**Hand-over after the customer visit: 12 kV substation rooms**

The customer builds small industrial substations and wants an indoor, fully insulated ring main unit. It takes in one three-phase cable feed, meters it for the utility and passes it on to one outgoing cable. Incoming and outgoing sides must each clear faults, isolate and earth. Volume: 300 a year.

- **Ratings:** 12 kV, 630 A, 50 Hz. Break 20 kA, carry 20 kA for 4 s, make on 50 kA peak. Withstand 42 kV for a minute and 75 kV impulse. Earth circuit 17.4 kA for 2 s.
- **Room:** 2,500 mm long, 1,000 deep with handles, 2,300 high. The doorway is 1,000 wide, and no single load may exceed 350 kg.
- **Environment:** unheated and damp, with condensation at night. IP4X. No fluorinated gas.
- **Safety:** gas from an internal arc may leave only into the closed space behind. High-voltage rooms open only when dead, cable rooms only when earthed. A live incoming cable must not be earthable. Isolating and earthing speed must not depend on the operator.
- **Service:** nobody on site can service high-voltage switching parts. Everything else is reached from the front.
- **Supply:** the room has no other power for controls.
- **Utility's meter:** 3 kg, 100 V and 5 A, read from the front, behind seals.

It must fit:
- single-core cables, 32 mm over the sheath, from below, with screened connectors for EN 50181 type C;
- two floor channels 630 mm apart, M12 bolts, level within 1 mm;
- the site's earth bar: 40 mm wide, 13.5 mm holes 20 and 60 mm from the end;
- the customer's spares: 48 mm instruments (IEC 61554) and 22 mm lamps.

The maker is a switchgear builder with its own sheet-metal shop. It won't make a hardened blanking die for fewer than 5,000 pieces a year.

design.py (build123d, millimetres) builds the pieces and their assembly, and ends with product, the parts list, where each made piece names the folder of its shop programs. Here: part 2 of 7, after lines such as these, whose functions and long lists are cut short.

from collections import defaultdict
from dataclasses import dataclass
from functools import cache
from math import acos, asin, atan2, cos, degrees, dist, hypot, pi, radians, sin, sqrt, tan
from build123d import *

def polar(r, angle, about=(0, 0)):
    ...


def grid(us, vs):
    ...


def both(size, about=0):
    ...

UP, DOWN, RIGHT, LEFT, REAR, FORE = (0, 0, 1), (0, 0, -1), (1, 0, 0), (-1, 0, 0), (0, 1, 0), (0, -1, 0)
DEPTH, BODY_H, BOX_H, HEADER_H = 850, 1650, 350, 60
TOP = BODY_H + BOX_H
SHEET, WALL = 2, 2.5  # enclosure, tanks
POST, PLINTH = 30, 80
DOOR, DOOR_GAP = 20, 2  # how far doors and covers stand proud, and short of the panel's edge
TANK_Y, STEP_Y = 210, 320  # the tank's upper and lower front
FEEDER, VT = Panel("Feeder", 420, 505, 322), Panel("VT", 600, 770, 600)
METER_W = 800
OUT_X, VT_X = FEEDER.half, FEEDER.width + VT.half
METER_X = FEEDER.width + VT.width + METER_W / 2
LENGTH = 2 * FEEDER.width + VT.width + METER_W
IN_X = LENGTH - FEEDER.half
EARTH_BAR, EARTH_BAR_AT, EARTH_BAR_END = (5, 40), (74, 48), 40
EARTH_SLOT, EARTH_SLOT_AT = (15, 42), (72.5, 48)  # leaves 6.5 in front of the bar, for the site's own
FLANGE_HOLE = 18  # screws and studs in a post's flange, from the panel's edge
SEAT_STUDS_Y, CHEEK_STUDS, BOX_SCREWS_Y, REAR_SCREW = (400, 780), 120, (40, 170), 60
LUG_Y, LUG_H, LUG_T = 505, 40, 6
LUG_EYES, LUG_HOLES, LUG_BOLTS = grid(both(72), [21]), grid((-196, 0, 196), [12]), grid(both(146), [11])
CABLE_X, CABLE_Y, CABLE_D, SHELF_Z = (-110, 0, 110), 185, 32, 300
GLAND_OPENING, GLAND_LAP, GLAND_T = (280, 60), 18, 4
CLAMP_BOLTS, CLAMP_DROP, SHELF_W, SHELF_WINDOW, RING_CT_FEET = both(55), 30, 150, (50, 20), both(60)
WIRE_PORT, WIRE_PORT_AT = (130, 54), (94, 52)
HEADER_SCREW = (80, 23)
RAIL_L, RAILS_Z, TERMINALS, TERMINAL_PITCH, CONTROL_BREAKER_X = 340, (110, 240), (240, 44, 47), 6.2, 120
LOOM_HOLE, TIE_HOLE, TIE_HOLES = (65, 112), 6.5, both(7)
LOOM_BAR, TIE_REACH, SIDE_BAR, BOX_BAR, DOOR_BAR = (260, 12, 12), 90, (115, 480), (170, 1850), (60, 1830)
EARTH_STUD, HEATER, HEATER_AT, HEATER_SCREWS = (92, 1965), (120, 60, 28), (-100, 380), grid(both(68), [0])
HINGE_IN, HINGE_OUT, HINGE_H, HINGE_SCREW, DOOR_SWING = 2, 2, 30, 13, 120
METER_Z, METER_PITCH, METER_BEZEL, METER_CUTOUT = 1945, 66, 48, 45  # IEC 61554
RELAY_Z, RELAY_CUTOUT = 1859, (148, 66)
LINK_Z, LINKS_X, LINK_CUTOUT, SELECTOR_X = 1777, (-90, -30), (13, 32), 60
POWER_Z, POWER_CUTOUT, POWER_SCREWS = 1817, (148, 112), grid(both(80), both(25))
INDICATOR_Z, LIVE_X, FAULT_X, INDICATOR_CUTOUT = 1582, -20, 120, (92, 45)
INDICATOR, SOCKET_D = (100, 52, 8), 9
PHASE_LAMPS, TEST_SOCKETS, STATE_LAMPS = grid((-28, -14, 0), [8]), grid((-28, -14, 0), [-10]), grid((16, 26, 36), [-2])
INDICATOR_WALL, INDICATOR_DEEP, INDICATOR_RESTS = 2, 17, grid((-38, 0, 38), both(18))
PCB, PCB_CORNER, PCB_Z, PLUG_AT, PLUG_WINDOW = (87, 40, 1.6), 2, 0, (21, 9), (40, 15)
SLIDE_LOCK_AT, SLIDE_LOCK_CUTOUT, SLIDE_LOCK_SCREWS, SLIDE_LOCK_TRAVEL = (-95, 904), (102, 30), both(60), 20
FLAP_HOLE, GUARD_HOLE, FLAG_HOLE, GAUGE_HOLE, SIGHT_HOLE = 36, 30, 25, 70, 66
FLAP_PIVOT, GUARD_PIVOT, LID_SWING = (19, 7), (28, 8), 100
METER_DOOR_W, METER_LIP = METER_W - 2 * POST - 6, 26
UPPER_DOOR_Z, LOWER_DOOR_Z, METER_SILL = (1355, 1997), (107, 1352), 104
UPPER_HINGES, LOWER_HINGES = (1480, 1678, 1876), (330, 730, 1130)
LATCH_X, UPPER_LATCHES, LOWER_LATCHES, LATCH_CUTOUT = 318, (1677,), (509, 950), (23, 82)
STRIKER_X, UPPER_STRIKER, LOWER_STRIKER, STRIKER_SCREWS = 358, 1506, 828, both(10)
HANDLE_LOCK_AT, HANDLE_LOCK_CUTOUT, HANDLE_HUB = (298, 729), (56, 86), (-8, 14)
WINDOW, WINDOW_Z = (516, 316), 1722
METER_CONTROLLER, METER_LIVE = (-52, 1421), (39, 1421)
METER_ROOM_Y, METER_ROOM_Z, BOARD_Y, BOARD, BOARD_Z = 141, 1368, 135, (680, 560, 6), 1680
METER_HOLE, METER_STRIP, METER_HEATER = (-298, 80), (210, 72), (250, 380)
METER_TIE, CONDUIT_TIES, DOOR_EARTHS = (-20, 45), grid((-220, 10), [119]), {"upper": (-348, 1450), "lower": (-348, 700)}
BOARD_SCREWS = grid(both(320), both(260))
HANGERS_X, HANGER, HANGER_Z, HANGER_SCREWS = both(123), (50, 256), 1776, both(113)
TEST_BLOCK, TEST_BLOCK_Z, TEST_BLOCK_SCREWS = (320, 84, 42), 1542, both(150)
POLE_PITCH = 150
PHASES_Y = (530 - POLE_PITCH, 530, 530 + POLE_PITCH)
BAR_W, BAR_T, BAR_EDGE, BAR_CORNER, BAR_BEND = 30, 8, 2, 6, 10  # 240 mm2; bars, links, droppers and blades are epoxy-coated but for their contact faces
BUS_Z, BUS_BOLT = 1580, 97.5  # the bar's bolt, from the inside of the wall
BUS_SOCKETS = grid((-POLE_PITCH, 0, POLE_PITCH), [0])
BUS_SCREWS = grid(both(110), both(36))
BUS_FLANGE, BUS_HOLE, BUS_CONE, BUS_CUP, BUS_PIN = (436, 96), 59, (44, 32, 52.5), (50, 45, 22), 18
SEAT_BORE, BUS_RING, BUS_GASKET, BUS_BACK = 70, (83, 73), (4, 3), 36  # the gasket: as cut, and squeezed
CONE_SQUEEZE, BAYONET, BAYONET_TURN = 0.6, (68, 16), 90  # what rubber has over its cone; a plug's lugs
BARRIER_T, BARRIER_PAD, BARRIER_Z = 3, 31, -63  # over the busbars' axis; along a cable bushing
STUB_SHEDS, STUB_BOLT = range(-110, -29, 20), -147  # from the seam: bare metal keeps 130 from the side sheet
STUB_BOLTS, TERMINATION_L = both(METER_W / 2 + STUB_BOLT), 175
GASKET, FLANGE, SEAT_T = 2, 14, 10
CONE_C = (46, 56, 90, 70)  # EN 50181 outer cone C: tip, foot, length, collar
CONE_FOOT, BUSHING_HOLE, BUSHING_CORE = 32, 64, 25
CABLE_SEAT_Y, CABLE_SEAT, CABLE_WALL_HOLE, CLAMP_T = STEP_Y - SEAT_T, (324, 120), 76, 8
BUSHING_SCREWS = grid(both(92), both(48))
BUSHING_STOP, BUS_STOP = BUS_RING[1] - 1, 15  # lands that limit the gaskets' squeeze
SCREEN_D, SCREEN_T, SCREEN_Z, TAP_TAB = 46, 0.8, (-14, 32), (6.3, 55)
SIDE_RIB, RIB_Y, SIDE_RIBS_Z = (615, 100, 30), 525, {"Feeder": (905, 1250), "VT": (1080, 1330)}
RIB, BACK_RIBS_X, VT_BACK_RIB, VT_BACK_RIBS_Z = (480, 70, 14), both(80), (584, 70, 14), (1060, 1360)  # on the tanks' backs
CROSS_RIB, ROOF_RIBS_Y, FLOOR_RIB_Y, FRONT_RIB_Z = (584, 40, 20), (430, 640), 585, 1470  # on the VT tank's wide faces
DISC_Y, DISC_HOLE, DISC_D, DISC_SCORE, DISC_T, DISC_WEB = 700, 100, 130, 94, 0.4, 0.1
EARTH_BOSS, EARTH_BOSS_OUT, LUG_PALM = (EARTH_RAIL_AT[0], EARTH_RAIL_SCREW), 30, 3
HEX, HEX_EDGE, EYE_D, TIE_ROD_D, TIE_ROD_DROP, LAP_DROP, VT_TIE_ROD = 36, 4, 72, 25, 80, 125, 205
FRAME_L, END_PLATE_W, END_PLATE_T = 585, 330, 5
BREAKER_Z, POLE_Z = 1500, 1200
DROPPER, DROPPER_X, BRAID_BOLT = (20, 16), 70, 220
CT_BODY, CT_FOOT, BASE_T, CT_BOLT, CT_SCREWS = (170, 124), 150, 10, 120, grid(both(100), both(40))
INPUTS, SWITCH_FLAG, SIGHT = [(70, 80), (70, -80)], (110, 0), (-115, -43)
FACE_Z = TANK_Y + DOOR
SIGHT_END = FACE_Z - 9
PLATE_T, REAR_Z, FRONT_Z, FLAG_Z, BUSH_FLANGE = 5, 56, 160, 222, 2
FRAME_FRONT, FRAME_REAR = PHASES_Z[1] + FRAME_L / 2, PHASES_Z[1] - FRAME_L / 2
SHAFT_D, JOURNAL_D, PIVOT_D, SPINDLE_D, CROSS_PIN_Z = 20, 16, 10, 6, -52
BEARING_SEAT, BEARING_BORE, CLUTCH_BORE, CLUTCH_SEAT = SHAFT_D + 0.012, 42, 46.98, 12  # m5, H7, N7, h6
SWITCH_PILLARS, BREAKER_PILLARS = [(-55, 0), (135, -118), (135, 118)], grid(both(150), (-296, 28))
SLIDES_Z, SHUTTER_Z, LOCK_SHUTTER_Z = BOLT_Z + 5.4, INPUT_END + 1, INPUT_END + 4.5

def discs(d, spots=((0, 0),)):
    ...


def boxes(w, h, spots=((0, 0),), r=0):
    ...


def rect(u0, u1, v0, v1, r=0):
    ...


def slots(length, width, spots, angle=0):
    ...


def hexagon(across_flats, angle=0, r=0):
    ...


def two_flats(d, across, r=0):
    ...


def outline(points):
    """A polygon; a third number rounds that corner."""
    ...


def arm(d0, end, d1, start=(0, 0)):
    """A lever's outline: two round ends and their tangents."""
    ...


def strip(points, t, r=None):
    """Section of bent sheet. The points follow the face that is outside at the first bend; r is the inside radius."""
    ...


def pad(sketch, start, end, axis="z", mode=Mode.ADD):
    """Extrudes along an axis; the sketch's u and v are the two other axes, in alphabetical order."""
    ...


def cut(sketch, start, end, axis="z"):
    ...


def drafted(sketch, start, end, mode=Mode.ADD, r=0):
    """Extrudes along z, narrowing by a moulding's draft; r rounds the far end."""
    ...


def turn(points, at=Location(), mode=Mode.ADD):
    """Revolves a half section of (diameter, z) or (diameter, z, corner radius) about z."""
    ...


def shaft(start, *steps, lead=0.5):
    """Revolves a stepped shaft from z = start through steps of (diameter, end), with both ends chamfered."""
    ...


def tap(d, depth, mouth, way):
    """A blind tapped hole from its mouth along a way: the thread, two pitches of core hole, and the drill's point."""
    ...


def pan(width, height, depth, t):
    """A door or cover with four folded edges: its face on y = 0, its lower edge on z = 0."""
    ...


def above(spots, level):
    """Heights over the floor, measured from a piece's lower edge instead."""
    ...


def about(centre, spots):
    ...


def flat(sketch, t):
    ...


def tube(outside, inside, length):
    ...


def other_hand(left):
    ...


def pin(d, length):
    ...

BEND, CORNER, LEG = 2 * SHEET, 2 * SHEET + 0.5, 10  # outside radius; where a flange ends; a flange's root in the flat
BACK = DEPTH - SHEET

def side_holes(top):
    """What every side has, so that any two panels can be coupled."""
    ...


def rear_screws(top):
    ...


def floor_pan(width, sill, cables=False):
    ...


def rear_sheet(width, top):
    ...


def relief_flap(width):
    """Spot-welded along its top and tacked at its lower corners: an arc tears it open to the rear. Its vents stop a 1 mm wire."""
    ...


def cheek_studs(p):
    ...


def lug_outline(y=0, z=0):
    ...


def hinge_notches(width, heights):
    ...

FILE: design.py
@cache
def make_device_rail():
    """IEC 60715 top hat, its back on z = 0."""
    with BuildPart() as piece:
        pad(strip([(-17.5, 7.5), (-12.5, 7.5), (-12.5, 1), (12.5, 1), (12.5, 7.5), (17.5, 7.5)], 1, 0.3), *both(RAIL_L / 2), "x")
        cut(slots(15, 5.3, grid(range(-150, 151, 25), [0])), 0, 1)
    return piece.part


def rail_foot(length):
    """Clips over an IEC 60715 rail."""
    pad(rect(-22, 22, 3.5, 7.5) - rect(-17.6, 17.6, 6.4, 7.5) - outline([(-16.5, 6.4), (-19, 3.5), (19, 3.5), (16.5, 6.4)]), *both(length / 2), "x")


@cache
def make_terminal_strip():
    length, h, top = TERMINALS
    with BuildPart() as piece:
        pad(outline([(-h / 2, 7.5), (h / 2, 7.5), (h / 2, 32), (12, top), (-12, top), (-h / 2, 32)]), *both(length / 2), "x")
        rail_foot(length)
        cut(discs(4, grid([TERMINAL_PITCH * (k - 17.5) for k in range(36)], both(8))), top - 8, top)
    return piece.part


@cache
def make_control_breaker():
    with BuildPart() as piece:
        pad(rect(-42, 42, 7.5, 51.5) + rect(-22.5, 22.5, 51.5, 70), -18, 18, "x")
        pad(rect(2, 9, 70, 80), -14, 14, "x")
        rail_foot(36)
        cut(discs(7, grid(both(9), both(32))), 45, 51.5)
    return piece.part


@cache
def make_loom_bar():
    """Spot-welded to a wall or door; the looms are tied to it."""
    length, w, high = LOOM_BAR
    end, knee = length / 2, length / 2 - 20
    with BuildPart() as piece:
        pad(strip([(-end, 0), (-knee, 0), (high - knee, high - SHEET), (knee - high, high - SHEET), (knee, 0), (end, 0)], SHEET), *both(w / 2), "y")
    return piece.part


@cache
def make_earth_stud():
    """Welded inside a door; the lug lies on its collar."""
    with BuildPart() as piece:
        shaft(0, (12, 2), (5, 12), lead=0.3)
        pad(hexagon(8), 4, 8)
    return piece.part


@cache
def make_heater():
    """Finned, with its sensor and terminals at one end."""
    length, w, high = HEATER
    with BuildPart() as piece:
        pad(boxes(length + 32, w, r=4), 0, 3)
        pad(boxes(length, w), 3, high)
        cut(boxes(6, w, grid(range(-20, 51, 10), [0])), 10, high)
        pad(discs(4, HEATER_SCREWS), -SHEET, 0)
        pad(discs(8, HEATER_SCREWS), 3, 6)
    return piece.part


# ---------------------------------------------------------------- metering cubicle
def metering_side():
    with BuildPart() as piece:
        pad(strip([(POST, BACK), (0, BACK), (0, 0), (POST, 0), (POST, DOOR), (POST + METER_LIP, DOOR)], SHEET), CORNER, TOP)
        pad(strip([(0, LEG), (0, 0), (POST, 0)], SHEET), DOOR + CORNER, BACK - CORNER, "y")
        side_holes(TOP)
        cut(discs(4, about(METER_HEATER, HEATER_SCREWS)), 0, SHEET, "x")
        cut(boxes(2 * POLE_PITCH + 90, 90, [(PHASES_Y[1], BUS_Z)], 20), 0, SHEET, "x")  # one window for all three phases
        cut(discs(10, about((LUG_Y, BODY_H), LUG_BOLTS)), 0, SHEET, "x")  # bolted to the next tank's lug
        cut(boxes(84, WIRE_PORT[1], about((0, BODY_H), [WIRE_PORT_AT]), 18), 0, SHEET, "x")
        cut(discs(3.8, grid([FLANGE_HOLE], rear_screws(TOP))), BACK - SHEET, BACK, "y")
        cut(discs(5.5, grid([(METER_W - METER_DOOR_W) / 2 + HINGE_IN + HINGE_SCREW], UPPER_HINGES + LOWER_HINGES)), DOOR, DOOR + SHEET, "y")
    return piece.part


@cache
def make_metering_left_side():
    return metering_side()


@cache
def make_metering_right_side():
    return other_hand(metering_side())


@cache
def make_metering_floor_pan():
    return floor_pan(METER_W, METER_SILL)


@cache
def make_metering_rear_sheet():
    return rear_sheet(METER_W, TOP)


@cache
def make_metering_relief_flap():
    return relief_flap(METER_W)


def clear_posts(low, high):
    cut(boxes(2 * (POST + METER_LIP + 0.5), 2 * (DOOR + 6), grid(both(METER_W / 2), [0])), low, high)


@cache
def make_metering_roof():
    half = METER_W / 2 - SHEET
    with BuildPart() as piece:
        pad(strip([(0, 0), (BACK, 0), (BACK, -25)], SHEET), -half, half, "x")
        clear_posts(-25, 0)
        cut(boxes(2 * POST + 1, 12, grid(both(METER_W / 2), [BACK])), -25, 0)
        cut(discs(3.8, grid(both(METER_W / 2 - HEADER_SCREW[0]), [HEADER_SCREW[1]])), -SHEET, 0)
    return piece.part


@cache
def make_meter_room():
    """Floor and back that part the meters from the live bars; its floor's top on z = 0."""
    half = METER_W / 2 - SHEET
    with BuildPart() as piece:
        pad(strip([(DOOR, -30), (DOOR, 0), (METER_ROOM_Y, 0), (METER_ROOM_Y, TOP - SHEET - METER_ROOM_Z)], SHEET), -half, half, "x")
        clear_posts(-30, 0)
        cut(discs(50, [METER_HOLE]) + discs(TIE_HOLE, [(x, y + side) for x, y in (METER_TIE, *CONDUIT_TIES) for side in TIE_HOLES]), -SHEET, 0)
        cut(discs(3.8, about((0, BOARD_Z - METER_ROOM_Z), BOARD_SCREWS)), METER_ROOM_Y, METER_ROOM_Y + SHEET, "y")
    return piece.part


def metering_door(heights, hinges, latches, striker):
    low, top = heights
    pan(METER_DOOR_W, top - low, DOOR - 1, SHEET)
    hinge_notches(METER_DOOR_W, [z - low for z in hinges])
    cut(boxes(*LATCH_CUTOUT, above(grid([LATCH_X], latches), low)), 0, SHEET, "y")
    cut(discs(4.5, about((STRIKER_X, striker - low), grid([0], STRIKER_SCREWS))), 0, SHEET, "y")


@cache
def make_upper_metering_door():
    low = UPPER_DOOR_Z[0]
    with BuildPart() as piece:
        metering_door(UPPER_DOOR_Z, UPPER_HINGES, UPPER_LATCHES, UPPER_STRIKER)
        cut(boxes(*WINDOW, [(0, WINDOW_Z - low)], 22), 0, SHEET, "y")
        cut(boxes(METER_CUTOUT, METER_CUTOUT, above([METER_CONTROLLER], low)) + boxes(*INDICATOR_CUTOUT, above([METER_LIVE], low)), 0, SHEET, "y")
    return piece.part


@cache
def make_lower_metering_door():
    low = LOWER_DOOR_Z[0]
    with BuildPart() as piece:
        metering_door(LOWER_DOOR_Z, LOWER_HINGES, LOWER_LATCHES, LOWER_STRIKER)
        cut(boxes(*HANDLE_LOCK_CUTOUT, above([HANDLE_LOCK_AT], low)), 0, SHEET, "y")
    return piece.part


@cache
def make_window_pane():
    return flat(boxes(WINDOW[0] + 30, WINDOW[1] + 30, r=10), 4)


@cache
def make_door_striker():
    return flat(boxes(9, 34, r=2) - discs(4, grid([0], STRIKER_SCREWS)), 4)


def board_taps():
    return [(x, HANGER_Z + y - BOARD_Z) for x, y in grid(HANGERS_X, HANGER_SCREWS)] + grid(TEST_BLOCK_SCREWS, [TEST_BLOCK_Z - BOARD_Z])


@cache
def make_meter_board():
    with BuildPart() as piece:
        pad(boxes(*BOARD[:2], r=4), 0, BOARD[2])
        cut(discs(5.5, BOARD_SCREWS) + discs(5, board_taps()), 0, BOARD[2])
    return piece.part


@cache
def make_meter_hanger():
    with BuildPart() as piece:
        pad(boxes(*HANGER, r=6), 0, 10)
        fillet(piece.edges().group_by(Axis.Z)[-1], 2)
        cut(slots(190, 6, [(0, 0)], 90), 4, 10)
        pad(slots(92, 20, [(0, 58)], 90), 10, 13)  # the two folded arms that take the meter's feet
        pad(slots(106, 20, [(0, -28)], 90), 10, 16)
        pad(discs(8, [(0, -70), (0, 16)]), 16, 18)
        pad(discs(8, [(0, 95)]), 13, 15)
        cut(discs(5.5, grid([0], HANGER_SCREWS)), 0, 10)
    return piece.part


@cache
def make_test_block():
    w, h, deep = TEST_BLOCK
    with BuildPart() as piece:
        pad(boxes(w, h, r=4), 0, deep)
        cut(boxes(w + 2, h + 2) - boxes(w - 6, h - 6, r=3), deep - 12, deep - 10)
        cut(discs(11, grid(TEST_BLOCK_SCREWS, [0])), 10, deep)
        cut(discs(5.5, grid(TEST_BLOCK_SCREWS, [0])), 0, 10)
    return piece.part


# ---------------------------------------------------------------- hinges, locks and instruments
# A unit on a door has the door's face on z = 0, and stands out along +z.
@cache
def make_hinge_post():
    """The pin on the z axis, the frame on y = 22."""
    foot = DOOR + HINGE_OUT
    with BuildPart() as piece:
        pad(discs(8) + rect(-2, 3.5, 0, foot) + rect(0, 18, foot - 8, foot) + Rot(0, 0, -DOOR_SWING) * rect(0, 8, -2, HINGE_OUT), -7, 7)
        pad(discs(4), *both(HINGE_H / 2))
        cut(discs(5, [(HINGE_SCREW, 0)]), foot - 8, foot, "y")
    return piece.part


@cache
def make_hinge_leaf():
    with BuildPart() as piece:
        pad(discs(8) + rect(0, 18, -2.5, HINGE_OUT), *both(HINGE_H / 2))
        cut(rect(-5, 8.6, -5, 5), -7.1, 7.1)
        cut(discs(4.1), *both(HINGE_H / 2))
    return piece.part


def clipped_case(w, h, deep, r=0):
    """A case just under its cutout, with a sprung catch behind the sheet on each side."""
    pad(boxes(w - 0.3, h - 0.3, r=r), -deep, 0)
    for s in (-1, 1):
        pad(outline([(s * (w / 2 - 1), -SHEET), (s * (w / 2 + 0.6), -SHEET), (s * (w / 2 - 1), -SHEET - 4.5)]), *both(h / 5), "y")


def clipped_spigot(hole, bore):
    turn([(bore, 1), (hole - 0.2, 1), (hole - 0.2, -SHEET), (hole + 1, -SHEET), (hole - 1, -SHEET - 2), (bore, -SHEET - 2)])


def bezel(w, h, high, r=2):
    pad(boxes(w, h, r=r), 0, high)


def terminals(spots, back):
    pad(boxes(7, 7, spots), back - 6, back)


TONGUE_Z = -DOOR - SHEET - 3.2


def lock_tongue(length):
    """Turns behind the frame's lip."""
    return flat(arm(16, (length - 7, 0), 14) - boxes(7, 7), 3)


def lock_spindle():
    pad(boxes(7, 7), TONGUE_Z, TONGUE_Z + 3)
    pad(discs(10), TONGUE_Z + 3, 1)


@cache
def make_round_lock_tongue():
    return lock_tongue(45)


@cache
def make_flush_lock_tongue():
    return lock_tongue(35)


@cache
def make_handle_lock_tongue():
    return lock_tongue(64)


@cache
def make_round_lock_case():
    with BuildPart() as piece:
        turn([(0, 0), (28, 0), (28, 2), (22, 6), (0, 6)])
        clipped_case(19, 19, DOOR + SHEET, 4)
        cut(discs(10.1), -DOOR - SHEET, 1)
        cut(discs(16.2), 1, 6)
    return piece.part


@cache
def make_round_lock_grip():
    with BuildPart() as piece:
        lock_spindle()
        pad(discs(16), 1, 5)
        pad(boxes(4, 15, r=1), 5, 12)
    return piece.part


@cache
def make_flush_lock_case():
    with BuildPart() as piece:
        bezel(28, 90, 4)
        chamfer(piece.edges().group_by(Axis.Z)[-1], 1.5)
        clipped_case(*LATCH_CUTOUT, DOOR + SHEET)
        pad(discs(14, [(0, -30)]), 4, 5.5)
        cut(boxes(1.5, 8, [(0, -30)]), 2, 5.5)
        cut(discs(10.1), -DOOR - SHEET, 4)
    return piece.part


@cache
def make_flush_lock_grip():
    with BuildPart() as piece:
        lock_spindle()
        pad(discs(10), 1, 5)
        pad(arm(18, (0, 30), 11, (0, -9)), 4.1, 9)
        fillet(piece.edges().group_by(Axis.Z)[-1], 2)
    return piece.part


@cache
def make_handle_lock_case():
    with BuildPart() as piece:
        bezel(66, 98, 8)
        clipped_case(*HANDLE_LOCK_CUTOUT, DOOR + SHEET)
        pad(discs(36, [HANDLE_HUB]), 8, 11)
        pad(discs(6, [(21, 20), (21, 9)]) + discs(14, [(20, -20)]), 8, 12)
        pad(rect(-23, -17, 12, 18) + discs(18, [(-20, 24)]) - discs(4, [(-20, 28)]), 19, 21, "x")  # release key
        cut(discs(10.1, [HANDLE_HUB]), -DOOR - SHEET, 11)
    return piece.part


@cache
def make_handle_lock_grip():
    with BuildPart() as piece:
        lock_spindle()
        turn([(0, 1), (10, 1), (10, 11.1), (26, 11.1), (24, 44, 4), (9, 44), (9, 47, 1), (0, 47)])
        with BuildPart() as lever:
            pad(arm(22, (0, -84), 12), 33, 43)
            fillet(lever.edges().filter_by(Plane.XY), 3)
    return piece.part


LOCK_ROD_Z, LOCK_PAD = -17, (-54, -24)  # the bolt's pad, from the earthing input


@cache
def make_slide_lock_case():
    w, h = SLIDE_LOCK_CUTOUT
    with BuildPart() as piece:
        pad(boxes(w + 30, h, r=3), -SHEET - 10, -SHEET)
        pad(boxes(w - 1, h - 1, r=2), -40, 2)
        pad(discs(7, [(-32, 7)]) + discs(4, [(-32, -7)]) + discs(10, [(34, 2)]), 2, 5)
        cut(rect(8 - SLIDE_LOCK_TRAVEL - 6, 14, -2.6, 2.6), -4, 2)
        cut(rect(8 - SLIDE_LOCK_TRAVEL - 8, 16, -5.1, 5.1), -8.1, -3.9)
        cut(rect(8 - SLIDE_LOCK_TRAVEL - 5, 13, -4.1, 4.1), LOCK_ROD_Z - 4.1, -8)
        cut(discs(8.1, [(0, LOCK_ROD_Z)]), 0, w / 2, "x")
        cut(discs(5, grid(SLIDE_LOCK_SCREWS, [0])), -SHEET - 10, -SHEET)
    return piece.part


@cache
def make_slide_lock_knob():
    with BuildPart() as piece:
        start, end = (x + INPUTS[1][0] - SLIDE_LOCK_AT[0] - 8 for x in LOCK_PAD)
        pad(discs(8, [(0, LOCK_ROD_Z)]), 0, start, "x")
        pad(rect(start, end, -5, 5), LOCK_ROD_Z - 4.5, LOCK_SHUTTER_Z - FACE_Z)  # carries the shutter
        pad(boxes(8, 8.1), LOCK_ROD_Z - 4.05, -8)
        pad(boxes(14, 10), -8, -4)
        pad(boxes(12, 5), -4, 3)
        turn([(0, 2.2), (12, 2.2), (12, 8), (17, 10), (17, 18, 3), (0, 18)])
    return piece.part


def dial_meter():
    """IEC 61554: bezel 48, cutout 45."""
    with BuildPart() as piece:
        bezel(METER_BEZEL, METER_BEZEL, 6)
        cut(boxes(41, 41, r=1), 3, 6)
        clipped_case(METER_CUTOUT, METER_CUTOUT, 45)
        terminals(grid(both(12), [0]), -45)
        pad(discs(9, [(12, -13)]) + arm(5, (-14, -7), 1.2, (4, -6)), 3, 5.5)  # zero screw and pointer
    return piece.part


def dial():
    with BuildPart() as piece:
        pad(boxes(41, 41, r=1) - discs(9, [(12, -13)]) - arm(5, (-14, -7), 1.2, (4, -6)), 3, 4.5)
        for angle in range(80, 181, 20):
            cut(slots(4, 0.8, [polar(21, angle, (4, -6))], angle), 4.2, 4.5)
    return piece.part


@cache
def make_ammeter():
    return dial_meter()


@cache
def make_ammeter_dial():
    return dial()


@cache
def make_voltmeter():
    return dial_meter()


@cache
def make_voltmeter_dial():
    return dial()


@cache
def make_climate_controller():
    with BuildPart() as piece:
        bezel(METER_BEZEL, METER_BEZEL, 8)
        cut(boxes(42, 42, r=1), 7, 8)
        pad(discs(7, [(14, 12)]) + discs(3, [(-14, 14), (-6, 14)]), 7, 9)
        clipped_case(METER_CUTOUT, METER_CUTOUT, 70)
        terminals(grid((-15, -5, 5, 15), both(14)), -70)
    return piece.part


@cache
def make_protection_relay():
    with BuildPart() as piece:
        bezel(158, 76, 6, 3)
        chamfer(piece.edges().group_by(Axis.Z)[-1], 2)
        cut(boxes(88, 54, [(-20, 0)], 3), 5, 6)
        cut(boxes(58, 29, [(-16, 1)]), 3, 5)
        pad(discs(3, grid([-56], range(-20, 21, 8))), 5, 6)
        pad(slots(13, 7, grid((38, 48), (-19, 0, 19)), 90) + slots(30, 6, [(58, 0)], 90), 6, 7.5)
        clipped_case(*RELAY_CUTOUT, 95)
        pad(boxes(124, 10, grid([0], both(18))), -105, -95)
    return piece.part


@cache
def make_relay_display():
    return flat(boxes(58, 29), 2)


def lamp(sounder=False):
    """IEC 60947-5-1, for a 22.5 hole."""
    with BuildPart() as piece:
        turn([(0, -40), (19, -40), (19, -18), (22, -18), (22, 0), (29, 0), (29, 5), (26, 5), (26, 13, 3), (0, 13)])
        if sounder:
            cut(discs(2.5, [(0, 0)] + [polar(6, a) for a in range(0, 360, 60)]), 11, 13)
    return piece.part


@cache
def make_alarm_lamp():
    return lamp(sounder=True)


@cache
def make_yellow_lamp():
    return lamp()


@cache
def make_red_lamp():
    return lamp()


@cache
def make_green_lamp():
    return lamp()


@cache
def make_device_nut():
    return tube(29, 22, 8)


@cache
def make_selector_plate():
    with BuildPart() as piece:
        bezel(50, 50, 5, 5)
        cut(boxes(45, 45, r=3), 4, 5)
        turn([(0, -55), (20, -55), (20, -18), (22, -18), (22, 0), (0, 0)])
        turn([(0, -14.1), (10.2, -14.1), (10.2, -10.9), (6.1, -10.9), (6.1, 4), (0, 4)], mode=Mode.SUBTRACT)
    return piece.part


@cache
def make_selector_knob():
    with BuildPart() as piece:
        shaft(-14, (10, -11), (6, 4.1), (26, 11))
        pad(arm(11, (0, 17), 8, (0, -15)), 6, 24)
    return piece.part


@cache
def make_link_base():
    with BuildPart() as piece:
        bezel(17, 38, 7, 3)
        pad(discs(6, [(-9, 9), (9, -9)]), 0, 7)
        clipped_case(*LINK_CUTOUT, 22)
        terminals(grid([0], both(9)), -22)
    return piece.part


@cache
def make_link_plug():
    return flat(boxes(11, 36, r=2), 12)


@cache
def make_power_unit():
    w, h = POWER_CUTOUT
    with BuildPart() as piece:
        pad(boxes(w - 1, h - 1), -130, 1)
        pad(boxes(w + 26, 70, r=3), -SHEET - 4, -SHEET)
        cut(discs(4, POWER_SCREWS), -SHEET - 4, -SHEET)
        cut(boxes(70, h - 6) - discs(5, grid([8], (-10, -19, -28, -37))), 0, 1)
        pad(boxes(90, 12, [(0, -35)]), -140, -130)
    return piece.part


@cache
def make_power_unit_panel():
    return flat(boxes(70, POWER_CUTOUT[1] - 6) - discs(5, grid([8], (-10, -19, -28, -37))), 1)


@cache
def make_indicator_case():
    """Of a live-line indicator. It clips into its cutout, and the board lies on its ribs."""
    (w, h, high), (cut_w, cut_h), wall = INDICATOR, INDICATOR_CUTOUT, INDICATOR_WALL
    floor, catch_w = wall - INDICATOR_DEEP, 18
    with BuildPart() as piece:
        drafted(boxes(w, h, r=3), 0, high)
        drafted(boxes(cut_w - 0.3, cut_h - 0.3, r=3), 0, -INDICATOR_DEEP)
        drafted(boxes(w - 2 * wall, h - 2 * wall, r=1.2), high, wall, Mode.SUBTRACT, r=wall / 5)
        drafted(boxes(cut_w - 2 * wall - 0.2, cut_h - 2 * wall - 0.2, r=1.2), wall, floor, Mode.SUBTRACT, r=wall / 4)
        drafted(boxes(1.4, 4, [(x, y * 1.05) for x, y in INDICATOR_RESTS]), floor, PCB_Z - PCB[2])
        for s in (-1, 1):
            pad(outline([(s * (cut_w / 2 - 1), -SHEET), (s * (cut_w / 2 + 0.6), -SHEET), (s * (cut_w / 2 + 0.6), -SHEET - 0.6), (s * (cut_w / 2 - 1), -SHEET - 6)]), *both(catch_w / 2), "y")
        cut(catch_windows(), 0, wall)
        cut(boxes(*PLUG_WINDOW, [PLUG_AT], 1.5), -INDICATOR_DEEP, floor)
    return piece.part


def catch_windows():
    """Through them the mould forms the catches."""
    return boxes(1.8, 20, grid(both(INDICATOR_CUTOUT[0] / 2 + 0.75), [0]))


@cache
def make_indicator_face():
    """Its rim on z = 0; its posts hold the board down."""
    (w, h, high), wall = INDICATOR, INDICATOR_WALL
    top = high - wall - 0.5
    with BuildPart() as piece:
        drafted(boxes(w - 2 * wall - 0.5, h - 2 * wall - 0.5, r=1.5), 0, top)
        drafted(boxes(w - 4 * wall, h - 4 * wall, r=0.8), 0, top - wall, Mode.SUBTRACT, r=wall / 4)
        drafted(discs(1.8, INDICATOR_RESTS), top - wall, PCB_Z - wall)
        ceiling = piece.faces().filter_by(Axis.Z).sort_by(Axis.Z)[-2]
        fillet([root.edge() for root in ceiling.inner_wires()], wall / 4)
        cut(discs(5.4, PHASE_LAMPS + STATE_LAMPS) + discs(SOCKET_D + 0.6, TEST_SOCKETS), 0, top)
    return piece.part


@cache
def make_indicator_board():
    """Lights a lamp for each live phase, and feeds the lock only while all three are dead."""
    return flat(boxes(*PCB[:2], r=PCB_CORNER), PCB[2])


@cache
def make_fault_indicator():
    with BuildPart() as piece:
        bezel(100, 52, 8)
        pad(Pos(-28, -6) * (discs(22) - boxes(12, 2)), 8, 9.5)  # battery cap
        pad(discs(4, grid((-4, 6, 16, 26), [3]) + [(26, -7)]), 8, 9)
        clipped_case(*INDICATOR_CUTOUT, 55)
        terminals(grid(range(-25, 26, 10), [0]), -55)
    return piece.part


def lid_lug(pivot):
    """Lug and pin of a flap's base; the lid's heel meets the lug when it is fully open."""
    y, z = pivot
    stop = 6 * cos(radians(LID_SWING)) + 3 * sin(radians(LID_SWING))
    pad(rect(y - 2.6, y + stop, 0, z) + discs(5.2, [pivot]), -4, 4, "x")
    pad(discs(2.4, [pivot]), -8, 8, "x")


def lid_ears(pivot):
    y, z = pivot
    cut(rect(y - 3.2, y + 7, 0, z + 3), -4.1, 4.1, "x")
    pad(rect(y - 6, y + 6, z + 3, z + 5), -8, 8, "x")
    for s in (-1, 1):
        pad(discs(6, [pivot]) + rect(y - 3, y + 3, z, z + 4), s * 4.1, s * 8, "x")
    cut(discs(2.5, [pivot]), -8.1, 8.1, "x")


@cache
def make_flap_base():
    with BuildPart() as piece:
        pad(discs(41) + rect(-9, 9, -38, 0, 3), 0, 1.5)
        clipped_spigot(FLAP_HOLE, 32)
        cut(discs(32) + discs(4, [(0, -32)]), -4, 2)
        lid_lug(FLAP_PIVOT)
    return piece.part


@cache
def make_flap_lid():
    with BuildPart() as piece:
        pad(boxes(49, 50, r=13), 1.5, 12)
        fillet(piece.edges().group_by(Axis.Z)[-1], 1.5)
        cut(boxes(45, 46, r=11), 1.5, 10)
        cut(rect(13, 26, 0, 5), -25, 25, "x")
        pad(rect(-12, 12, -39, -23.5, 3), 1.5, 8)
        cut(discs(4, [(0, -32)]), 0, 8)
        lid_ears(FLAP_PIVOT)
    return piece.part


@cache
def make_guard_base():
    with BuildPart() as piece:
        pad(discs(48) + rect(-4.5, 4.5, -37, 29, 2), 0, 2)
        clipped_spigot(GUARD_HOLE, 22.4)
        cut(discs(22.4), -4, 2)
        lid_lug(GUARD_PIVOT)
    return piece.part


@cache
def make_guard_lid():
    with BuildPart() as piece:
        turn([(43, 2), (47, 2), (45, 18, 4), (0, 18), (0, 16), (41, 16, 2)])
        pad(rect(-4.5, 4.5, -37, -22, 2), 2, 5)
        lid_ears(GUARD_PIVOT)
    return piece.part


@cache
def make_sight_lens():
    with BuildPart() as piece:
        turn([(0, -2.5), (SIGHT_HOLE - 0.2, -2.5), (SIGHT_HOLE - 0.2, 0), (75, 0), (75, 1), (73, 2), (0, 2)])
    return piece.part


@cache
def make_flag_lens():
    with BuildPart() as piece:
        turn([(0, -1.5), (FLAG_HOLE - 0.2, -1.5), (FLAG_HOLE - 0.2, 0), (28, 0), (28, 1), (27, 1.5), (0, 1.5)])
    return piece.part


# ---------------------------------------------------------------- tanks
# Wrapper, sides and back have the tank's floor on z = 0.
TANK_BACK = DEPTH - WALL


def shafts(p):
    return [(0, p.switch)] + [(0, BREAKER_Z)] * (p is FEEDER)


def bosses(p):
    return about((0, p.switch), SWITCH_PILLARS) + about((0, BREAKER_Z), BREAKER_PILLARS) * (p is FEEDER)


def frame_screws(p):
    """The bosses that carry the switch, from the disconnector shaft."""
    if p is VT:
        return SWITCH_PILLARS
    return SWITCH_PILLARS[:2] + about((0, BREAKER_Z - p.switch), BREAKER_PILLARS[1::2])


def tank_profile(p):
    step, top = p.step - p.floor, BODY_H - p.floor
    return [(TANK_BACK, top), (TANK_Y, top), (TANK_Y, step), (STEP_Y, step), (STEP_Y, 0), (TANK_BACK, 0)]


def tank_wrapper(p):
    studs, row = both(p.half - FLANGE_HOLE), p.bushings - p.floor
    with BuildPart() as piece:
        pad(strip(tank_profile(p), WALL), -p.inner, p.inner, "x")
        for d, spots in ((54.2, shafts(p)), (16.2, bosses(p)), (20.2, [p.gauge, p.valve]), (76.2, about((0, p.switch), [SIGHT])),
                         (24, about((0, p.switch), [EARTH_BOSS])), (8.1, grid(studs, cheek_studs(p)))):
            cut(discs(d, above(spots, p.floor)), TANK_Y, TANK_Y + WALL, "y")
        cut(discs(CABLE_WALL_HOLE, grid(CABLE_X, [row])), STEP_Y, STEP_Y + WALL, "y")
        cut(discs(DISC_HOLE, [(0, DISC_Y)]) + discs(8.1, grid(studs, SEAT_STUDS_Y)), 0, WALL)
    return piece.part


def tank_side(p):
    first, *corners, last = tank_profile(p)
    with BuildPart() as piece:
        pad(outline([first, *((*corner, r * WALL) for corner, r in zip(corners, (2, 2, 1, 2))), last]), 0, WALL, "x")
        sockets = grid(PHASES_Y, [BUS_Z - p.floor])
        cut(discs(BUS_HOLE, sockets) + boxes(BAYONET[1] + 1, BAYONET[0] + 1, sockets, 1), 0, WALL, "x")  # notched for a plug's lugs
    return piece.part


def tank_back(p):
    with BuildPart() as piece:
        pad(rect(*both(p.inner + WALL), 0, BODY_H - p.floor), 0, WALL, "y")
    return piece.part


@cache
def make_feeder_tank_wrapper():
    return tank_wrapper(FEEDER)


@cache
def make_vt_tank_wrapper():
    return tank_wrapper(VT)


@cache
def make_feeder_tank_side():
    return tank_side(FEEDER)


@cache
def make_vt_tank_side():
    return tank_side(VT)


@cache
def make_feeder_tank_back():
    return tank_back(FEEDER)


@cache
def make_vt_tank_back():
    return tank_back(VT)


def rib(length, w, high):
    with BuildPart() as piece:
        pad(strip([(-w / 2, 0), (-w / 2, high), (w / 2, high), (w / 2, 0)], WALL), *both(length / 2), "x")
    return piece.part


@cache
def make_tank_rib():
    return rib(*RIB)


@cache
def make_side_rib():
    """Runs from the front to the back, and keeps the filled tank's side off its neighbour."""
    return rib(*SIDE_RIB)


@cache
def make_vt_back_rib():
    return rib(*VT_BACK_RIB)


@cache
def make_cross_rib():
    return rib(*CROSS_RIB)


@cache
def make_lifting_lug():
    return flat(outline(lug_outline()) - discs(24, LUG_EYES) - discs(11, LUG_HOLES) - discs(8, LUG_BOLTS), LUG_T)


BOSS_IN = FRAME_FRONT + END_PLATE_T


@cache
def make_tank_boss():
    """Welded through the front wall: the drive stands on its outer end, the switch on its inner end."""
    with BuildPart() as piece:
        shaft(BOSS_IN, (16, 0), (20, REAR_Z))
        tap(8, 16, (0, 0, REAR_Z), DOWN)
        tap(8, 16, (0, 0, BOSS_IN), UP)
    return piece.part


@cache
def make_earth_boss():
    """Brazed through the front wall. It passes the end plate: the earth rail is bolted straight to its inner end, the earth strap to its outer end."""
    with BuildPart() as piece:
        shaft(FRAME_FRONT, (23.9, 0), (30, EARTH_BOSS_OUT))
        tap(10, 20, (0, 0, EARTH_BOSS_OUT), DOWN)
        tap(8, 18, (0, 0, FRAME_FRONT), UP)
    return piece.part


BEARING_Z = REAR_Z - 12.2  # the drive's rear plate keeps it in
SEAL_Z = BEARING_Z - 12


@cache
def make_seal_housing():
    mouth = REAR_Z - 1
    with BuildPart() as piece:
        turn([(22, -6), (53, -6), (54, -5.5), (54, 0), (59, 0), (59, 3), (54, 3), (54, mouth - 0.5), (53, mouth), (43, mouth), (BEARING_BORE, mouth - 1),
              (BEARING_BORE, BEARING_Z), (36, BEARING_Z), (35, BEARING_Z - 1.5), (35, SEAL_Z), (22, SEAL_Z)])
    return piece.part


@cache
def make_shaft_seal():
    lip = SHAFT_D - 0.6
    with BuildPart() as piece:
        turn([(lip, 0), (35.2, 0), (35.2, 10), (lip, 10), (lip, 8), (24, 5), (lip, 2)])
    return piece.part


@cache
def make_sight_port():
    """The gas presses the O-ring outward into its rebate; the glass seats on the ledge round it."""
    with BuildPart() as piece:
        turn([(50, -5), (75, -5), (76, -4.5), (76, 0), (82, 0), (82, 25.5), (81, 26), (70, 26), (70, 13), (71, 13), (71, 9), (68, 9), (68, 3),
              (62, 3), (62, 0.7), (50, 0.7)])
    return piece.part


@cache
def make_sight_seal():
    with BuildPart() as piece:
        Torus(29.5, 1.5)
    return piece.part


@cache
def make_sight_glass():
    return flat(discs(67.5), 10)

@cache
def make_sight_tube():
    """Clamps the glass and shades it. It ends short of the cover, as the filled tank's front carries it forward."""
    with BuildPart() as piece:
        turn([(60, 13), (66, 13), (70, 15), (70, SIGHT_END - 2), (66, SIGHT_END), (60, SIGHT_END)])
    return piece.part


GAUGE_Z, GAUGE_PIPE, GAUGE_SEAL = FACE_Z - 30, (20, 10), 1.5


@cache
def make_gauge_pipe():
    """Welded through the front wall."""
    with BuildPart() as piece:
        pad(discs(GAUGE_PIPE[0]) - discs(GAUGE_PIPE[1]), -5, GAUGE_Z - GAUGE_SEAL)
        tap(12, 12, (0, 0, GAUGE_Z - GAUGE_SEAL), DOWN)
    return piece.part


@cache
def make_gauge_seal():
    """Its steel ring limits the squeeze of its rubber lip."""
    with BuildPart() as piece:
        pad(discs(19) - discs(12.7), 0, GAUGE_SEAL)
        pad(discs(15) - discs(12.7), -0.2, GAUGE_SEAL + 0.2)
    return piece.part


@cache
def make_gauge_case():
    with BuildPart() as piece:
        turn([(0, -10), (12, -10), (12, 0), (62, 0), (62, 24), (66, 24), (66, 33, 2), (56, 33), (56, 28), (0, 28)])
        pad(arm(8, (0, 21), 1.5), 28, 31)
    return piece.part


@cache
def make_gauge_dial():
    with BuildPart() as piece:
        pad(discs(56) - arm(8, (0, 21), 1.5), 28, 29.5)
        for angle in range(-45, 226, 27):
            cut(slots(4.5, 1, [polar(24.5, angle)], angle), 29.1, 29.5)
    return piece.part


@cache
def make_fill_valve():
    with BuildPart() as piece:
        shaft(-5, (20, 0), (16, 34), (20, 50))
        pad(hexagon(22), 0, 8)
    return piece.part


@cache
def make_bursting_disc():
    with BuildPart() as piece:
        pad(discs(DISC_D), 0, DISC_T)
        cut(boxes(DISC_SCORE, 0.3) + boxes(0.3, DISC_SCORE), DISC_WEB, DISC_T)  # scored to open at 0.16 MPa
    return piece.part


# ---------------------------------------------------------------- bushings and bars
# A cable bushing points out of the tank along +z, from the face of its seat.
CONE_TIP = CONE_FOOT + CONE_C[2]
CORE_END = CABLE_SEAT_Y - PHASES_Y[0] - BAR_T / 2
CLAMP_Z = GASKET + FLANGE


def cable_core(mode=Mode.ADD):
    """Two grooves key it gas-tight in the resin."""
    grooves = [point for z in (CORE_END + 30, CONE_TIP - 46) for point in ((BUSHING_CORE, z), (21, z), (21, z + 6), (BUSHING_CORE, z + 6))]
    turn([(0, CORE_END), (BUSHING_CORE - 1, CORE_END), (BUSHING_CORE, CORE_END + 0.5), *grooves, (BUSHING_CORE, CONE_TIP + 0.5),
          (BUSHING_CORE - 1, CONE_TIP + 1), (0, CONE_TIP + 1)], mode=mode)


@cache
def make_cable_bushing():
    """EN 50181 outer cone, type C."""
    tip, foot, _, collar = CONE_C
    sheds = [point for z in (-58, -42) for point in ((44, z - 5), (62, z - 3, 2), (62, z + 3, 2), (44, z + 5))]
    with BuildPart() as piece:
        turn([(0, CORE_END + 3), (42, CORE_END + 3, 2), *sheds, (46, -28), (62, -20), (62, 0), (BUSHING_STOP, 0), (BUSHING_STOP, GASKET), (92, GASKET),
              (92, CLAMP_Z), (collar, CLAMP_Z), (collar, CONE_FOOT), (foot, CONE_FOOT), (tip, CONE_TIP), (0, CONE_TIP)])
        cable_core(Mode.SUBTRACT)
        add(make_bushing_screen(), mode=Mode.SUBTRACT)
    return piece.part


@cache
def make_cable_bushing_core():
    with BuildPart() as piece:
        cable_core()
        tap(16, 30, (0, 0, CONE_TIP + 1), DOWN)
        tap(10, 18, (0, 0, CORE_END), UP)
    return piece.part


@cache
def make_bushing_screen():
    """Grades the field at the tank's wall; its tab is the capacitive tap for the live indicator."""
    r, middle, lead = SCREEN_D / 2, sum(SCREEN_Z) / 2, 4
    with BuildPart() as piece:
        pad(discs(SCREEN_D) - discs(SCREEN_D - 2 * SCREEN_T) - outline([(0, 0), (0, 2 * r), polar(2 * r, 105)]), *SCREEN_Z)
        pad(strip([(0, r - SCREEN_T), (-lead, r - SCREEN_T), (-lead, TAP_TAB[1])], SCREEN_T), *both(TAP_TAB[0] / 2, middle))
    return piece.part


@cache
def make_cable_bushing_gasket():
    """Three narrow rings on a web: 2.7 kN squeeze each by a fifth."""
    rings = grid(CABLE_X, [0])
    return flat(discs(BUS_RING[0], rings) + boxes(2 * CABLE_X[2], 5) - discs(BUS_RING[1], rings), GASKET + 0.5)


@cache
def make_cable_bushing_seat():
    """Stiffens the wall under the gasket. It is seal-welded round each bore, and the wall closes its tapped holes."""
    return flat(boxes(*CABLE_SEAT, r=30) - discs(BUSHING_HOLE, grid(CABLE_X, [0])) - discs(8, BUSHING_SCREWS), SEAT_T)


@cache
def make_bushing_clamp():
    return flat(boxes(*CABLE_SEAT, r=30) - discs(CONE_C[3] + 2, grid(CABLE_X, [0])) - discs(9, BUSHING_SCREWS), CLAMP_T)


# A bus bushing points into the tank along +z, from the wall's inner face.
SOCKET_FLOOR = BUS_CONE[2]


def bus_core(at=Location(), mode=Mode.ADD):
    """Its cup screens the tip of the cone, and keys it gas-tight in the resin."""
    z, end, (outside, inside, deep) = SOCKET_FLOOR, BUS_BOLT + 14, BUS_CUP
    turn([(0, z), (inside, z, 1), (inside, z - deep, 1), (outside, z - deep, 1), (outside, z + 6, 3), (28, z + 6, 2), (28, end, 3), (0, end)], at, mode)


@cache
def make_bus_bushing():
    """Three inner cones on one stiff flange, in which the bolts' heads are sunk; pads on the barrels carry the barrier."""
    face = SEAT_T + BUS_GASKET[1]
    with BuildPart() as piece:
        pad(boxes(*BUS_FLANGE, r=30), face, BUS_BACK)
        cut(slots(42, 22, [(x, y + (10 if y > 0 else -10)) for x, y in BUS_SCREWS], 90), SEAT_T + CLAMP_Z, BUS_BACK)
        pad(discs(BUS_STOP, BUS_SCREWS), SEAT_T, face)
        pad(boxes(16, 2 * BARRIER_PAD, BUS_SOCKETS, 2), BUS_BACK, 60)
        for at in BUS_SOCKETS:
            turn([(0, 0), (52, 0), (52, 4), (SEAT_BORE - 1, 4), (SEAT_BORE - 1, SEAT_T + 0.5), (BUS_RING[1] - 1, SEAT_T + 0.5), (BUS_RING[1] - 1, BUS_BACK),
                  (BUS_HOLE - 1, BUS_BACK), (57, 80, 8), (0, 80)], Pos(*at))
            turn([(0, 0), (BUS_CONE[0], 0), (BUS_CONE[1], SOCKET_FLOOR), (0, SOCKET_FLOOR)], Pos(*at), Mode.SUBTRACT)
            bus_core(Pos(*at), Mode.SUBTRACT)
        cut(discs(9, BUS_SCREWS), SEAT_T, SEAT_T + CLAMP_Z)
    return piece.part


@cache
def make_bus_bushing_core():
    with BuildPart() as piece:
        bus_core()
        turn([(0, 0), (BUS_PIN + 2, 0), (BUS_PIN, 2), (BUS_PIN, 22), (0, 22)], Pos(0, 0, SOCKET_FLOOR), Mode.SUBTRACT)
        cut(rect(BAR_T / 2, 15, -15, 15), BUS_BOLT - 15, BUS_BOLT + 14)
        cut(discs(10, [(0, BUS_BOLT)]), -15, 15, "x")
    return piece.part


@cache
def make_bus_gasket():
    """Three narrow rings on a web: 1.8 kN squeeze each by a quarter."""
    return flat(discs(BUS_RING[0], BUS_SOCKETS) + boxes(2 * POLE_PITCH, 5) - discs(BUS_RING[1], BUS_SOCKETS), BUS_GASKET[0])


def bus_barrier(p):
    """Between the busbars and the tank's roof."""
    return flat(boxes(2 * (p.inner - BUS_BACK - 1), 2 * POLE_PITCH + 200, r=10), BARRIER_T)


@cache
def make_feeder_bus_barrier():
    return bus_barrier(FEEDER)


@cache
def make_vt_bus_barrier():
    return bus_barrier(VT)


def link_barrier_holes():
    return discs(44.2, grid(CABLE_X, [0]))


@cache
def make_link_barrier():
    """Bonded on the three cable bushings, between the links and the tank's lower front."""
    return flat(rect(-188, 188, -100, 220, 10) - link_barrier_holes(), BARRIER_T)


@cache
def make_blade_barrier():
    """On a feeder tank's left ribs, beside the open blades."""
    low, high = SIDE_RIBS_Z["Feeder"]
    return flat(boxes(2 * POLE_PITCH + 160, high - low + SIDE_RIB[1], r=10), BARRIER_T)


@cache
def make_bushing_seat():
    """Welded inside the side wall, which closes its tapped holes."""
    return flat(boxes(BUS_FLANGE[0] + 4, BUS_FLANGE[1] + 4, r=32) - discs(SEAT_BORE, BUS_SOCKETS) - discs(8, BUS_SCREWS), SEAT_T)


def rubber_cone(start):
    mouth, tip, length = BUS_CONE
    return [(mouth + CONE_SQUEEZE, start), (tip + CONE_SQUEEZE, start + length)]


def coupler_half():
    """Cone and pin that enter a bus bushing, from the seam between two panels."""
    mouth, floor = SHEET + WALL, SHEET + WALL + SOCKET_FLOOR
    return [(56, mouth), *rubber_cone(mouth), (BUS_PIN, floor), (BUS_PIN, floor + 20, 2), (0, floor + 20)]


@cache
def make_bus_coupler():
    with BuildPart() as piece:
        turn(coupler_half() + [(d, -z, *r) for d, z, *r in reversed(coupler_half())])
    return piece.part


@cache
def make_bus_stub():
    """Insulated but for its flat. The metering side clamps its flange on the tank's wall."""
    sheds = [point for z in STUB_SHEDS for point in ((44, z - 5), (74, z - 1.5), (74, z + 1.5), (44, z + 5))]
    with BuildPart() as piece:
        turn(coupler_half() + [(0, STUB_BOLT - 14), (36, STUB_BOLT - 14), (36, STUB_BOLT + 20), (44, STUB_BOLT + 24), *sheds, (56, -12),
                               (56, 0), (110, 0), (110, SHEET), (56, SHEET)])
        cut(rect(BAR_T / 2, 19, -19, 19), STUB_BOLT - 14, STUB_BOLT + 15)
        cut(discs(10, [(0, STUB_BOLT)]), -14, 15, "x")
    return piece.part


@cache
def make_lead_termination():
    """Lug, sheds and stress cone on the end of a screened lead; its palm lies on y = 0."""
    sheds = [point for z in range(-125, -49, 25) for point in ((24, z - 4), (50, z - 4), (50, z - 2), (24, z + 4))]
    with BuildPart() as piece:
        pad(arm(26, (0, -28), 16) - discs(10.5), 0, LUG_PALM, "y")
        turn([(0, -TERMINATION_L), (20, -TERMINATION_L), (28, -160), (28, -140), *sheds, (24, -34), (16, -24), (0, -24)], Pos(0, LUG_PALM / 2))
    return piece.part


@cache
def make_blanking_plug():
    """A quarter turn of its steel cap, by a pin spanner, locks two lugs behind the tank's wall and keeps the cone pressed home."""
    with BuildPart() as piece:
        turn([(0, 0), (BUS_HOLE - 0.5, 0), (BUS_HOLE - 0.5, WALL + 3), (53, WALL + 3), (53, WALL), *rubber_cone(WALL), (0, WALL + SOCKET_FLOOR)])
        pad(two_flats(*BAYONET) - discs(54), WALL, WALL + 3)
        cut(discs(5, grid(both(16), [0])), 0, 2)
    return piece.part


def bar(holes):
    """A flat bar along x with rounded corners; holes are (x, diameter)."""
    ends = min(holes)[0] - 14, max(holes)[0] + 14
    with BuildPart() as piece:
        pad(rect(*both(BAR_W / 2), 0, BAR_T, BAR_EDGE), *ends, "x")
        pad(rect(*ends, *both(BAR_W / 2), BAR_CORNER), 0, BAR_T, mode=Mode.INTERSECT)
        for x, d in holes:
            cut(discs(d, [(x, 0)]), 0, BAR_T)
    return piece.part


def bus_bolts(width):
    return both(width / 2 - SHEET - WALL - BUS_BOLT)


@cache
def make_feeder_busbar():
    return bar([(x, 11) for x in bus_bolts(FEEDER.width)] + [(DROPPER_X, 9)])


@cache
def make_vt_busbar():
    return bar([(x, 11) for x in (*bus_bolts(VT.width), 0)])


@cache
def make_metering_busbar():
    return bar([(x, 11) for x in STUB_BOLTS] + [(0, 9)])


@cache
def make_ct_link():
    return bar([(CT_BOLT, 11), (STUB_BOLTS[1], 11)])


def cable_link(phase):
    """From a pivot terminal's bolt, at the origin, down and forward to its bushing: A, B, C from the left."""
    x, back = CABLE_X[phase], -phase * POLE_PITCH
    low, half = FEEDER.bushings - FEEDER.switch + LAP_DROP, BAR_W / 2
    with BuildPart() as piece:
        if x:
            s = 1 if x > 0 else -1
            pad(strip([(-s * half, 16), (-s * half, -34), (x - s * half, -124), (x - s * half, low - 16)], BAR_W, 10), back, BAR_T, "y")
        else:
            pad(rect(-half, half, low - 16, 16), back, BAR_T, "y")
        ends = piece.edges().filter_by(Axis.Y).group_by(Axis.Z)
        fillet(ends[0] + ends[-1], 2 * BAR_CORNER)
        if back:
            pad(strip([(BAR_T, 20), (BAR_T, low + 80), (back + BAR_T, low + 80), (back + BAR_T, low - 20)], BAR_T, BAR_BEND), -130, 130, "x", Mode.INTERSECT)
        cut(discs(11, [(0, 0), (x, low)]), back, BAR_T, "y")
    return piece.part


@cache
def make_front_cable_link():
    return cable_link(0)


@cache
def make_middle_cable_link():
    return cable_link(1)


@cache
def make_rear_cable_link():
    return cable_link(2)


DROPPER_L = BUS_Z - POLE_Z - BRAID_BOLT


@cache
def make_dropper():
    with BuildPart() as piece:
        pad(boxes(*DROPPER, r=BAR_EDGE), -DROPPER_L - 15, 15)
        cut(discs(8), -10, 10, "y")
        cut(discs(8, [(0, -DROPPER_L)]), -10, 10, "x")
    return piece.part


EARTH_CLEATS_X = (OUT_X, VT_X, METER_X, IN_X)


@cache
def make_main_earth_bar():
    """Each end is drilled as a 40 bar end: 13.5 at 20 and 60."""
    start, end = EARTH_BAR_END, LENGTH - EARTH_BAR_END
    with BuildPart() as piece:
        pad(rect(start, end, *both(EARTH_BAR[1] / 2)), 0, EARTH_BAR[0])
        cut(discs(13.5, grid((start + 20, start + 60, end - 60, end - 20), [0])) + discs(9, grid(EARTH_CLEATS_X, [0])), 0, EARTH_BAR[0])
    return piece.part


@cache
def make_earth_cleat():
    return flat(rect(-20, 20, SHEET - EARTH_BAR_AT[1], 18) - discs(8), 10)


@cache
def make_earth_slot_seal():
    """Closes the earth bar's slot in an end wall; on site it is cut round the bar that comes in."""
    return flat(boxes(*(size + 20 for size in EARTH_SLOT), r=5), 3)


# ---------------------------------------------------------------- cable room
CONNECTOR_LEG = 230


def tee_connector(bore):
    tip, foot = CONE_C[:2]
    with BuildPart() as piece:
        turn([(foot, CONE_FOOT), (80, CONE_FOOT), (80, 205, 6), (62, 205), (62, 228, 8), (0, 228), (0, CONE_TIP - 24), (16, CONE_TIP - 24),
              (16, CONE_TIP + 1), (tip, CONE_TIP + 1), (tip, CONE_TIP)])
        end = [(46, CONNECTOR_LEG), (bore, CONNECTOR_LEG), (bore, 60), (0, 60)] if bore else [(26, CONNECTOR_LEG), (0, CONNECTOR_LEG)]
        turn([(0, 30), (58, 30), (58, 150), (46, 180), *end], Pos(0, 0, CABLE_SEAT_Y - CABLE_Y) * Rot(90, 0, 0))
    return piece.part


@cache
def make_cable_connector():
    return tee_connector(CABLE_D)


@cache
def make_tap_connector():
    """Moulded on a voltage transformer's lead."""
    return tee_connector(0)


@cache
def make_cable_tail():
    return pin(CABLE_D, FEEDER.bushings - 60)


@cache
def make_gland_plate():
    """Closes the floor round the three cables."""
    return flat(boxes(*(size + 2 * GLAND_LAP for size in GLAND_OPENING), r=20) - discs(CABLE_D - 1, grid(CABLE_X, [0])), GLAND_T)


@cache
def make_grommet():
    with BuildPart() as piece:
        turn([(CABLE_D, -SHEET), (50, -SHEET), (50, 0), (60, 0), (60, 3), (40, 4), (36, 14), (CABLE_D - 1, 14)])
    return piece.part


@cache
def make_cable_shelf():
    half, edge = FEEDER.half - SHEET, SHELF_W / 2
    with BuildPart() as piece:
        pad(strip([(-edge, -13), (-edge, 0), (edge, 0), (edge, -50)], SHEET), -half, half, "x")
        cut(boxes(2 * CABLE_X[2] + SHELF_WINDOW[0], SHELF_WINDOW[0], r=SHELF_WINDOW[1]), -SHEET, 0)  # one opening, so that no steel rings a single phase
        cut(discs(3.8, grid(CABLE_X[::2], RING_CT_FEET)), -SHEET, 0)
        pad(discs(8 + SHEET, grid(CLAMP_BOLTS, [-CLAMP_DROP])), edge, edge + 2, "y")  # tapped collars
        cut(discs(8, grid(CLAMP_BOLTS, [-CLAMP_DROP])), edge - SHEET, edge + 2, "y")
    return piece.part


def cable_clamp(deep):
    with BuildPart() as piece:
        pad(rect(*both(CABLE_X[2] + 35), 0.5, deep) - discs(CABLE_D, grid(CABLE_X, [0])), -12.5, 12.5)
        cut(discs(9, grid(CLAMP_BOLTS, [0])), 0, deep, "y")
    return piece.part


@cache
def make_cable_saddle():
    return cable_clamp(SHELF_W / 2 - SHEET)
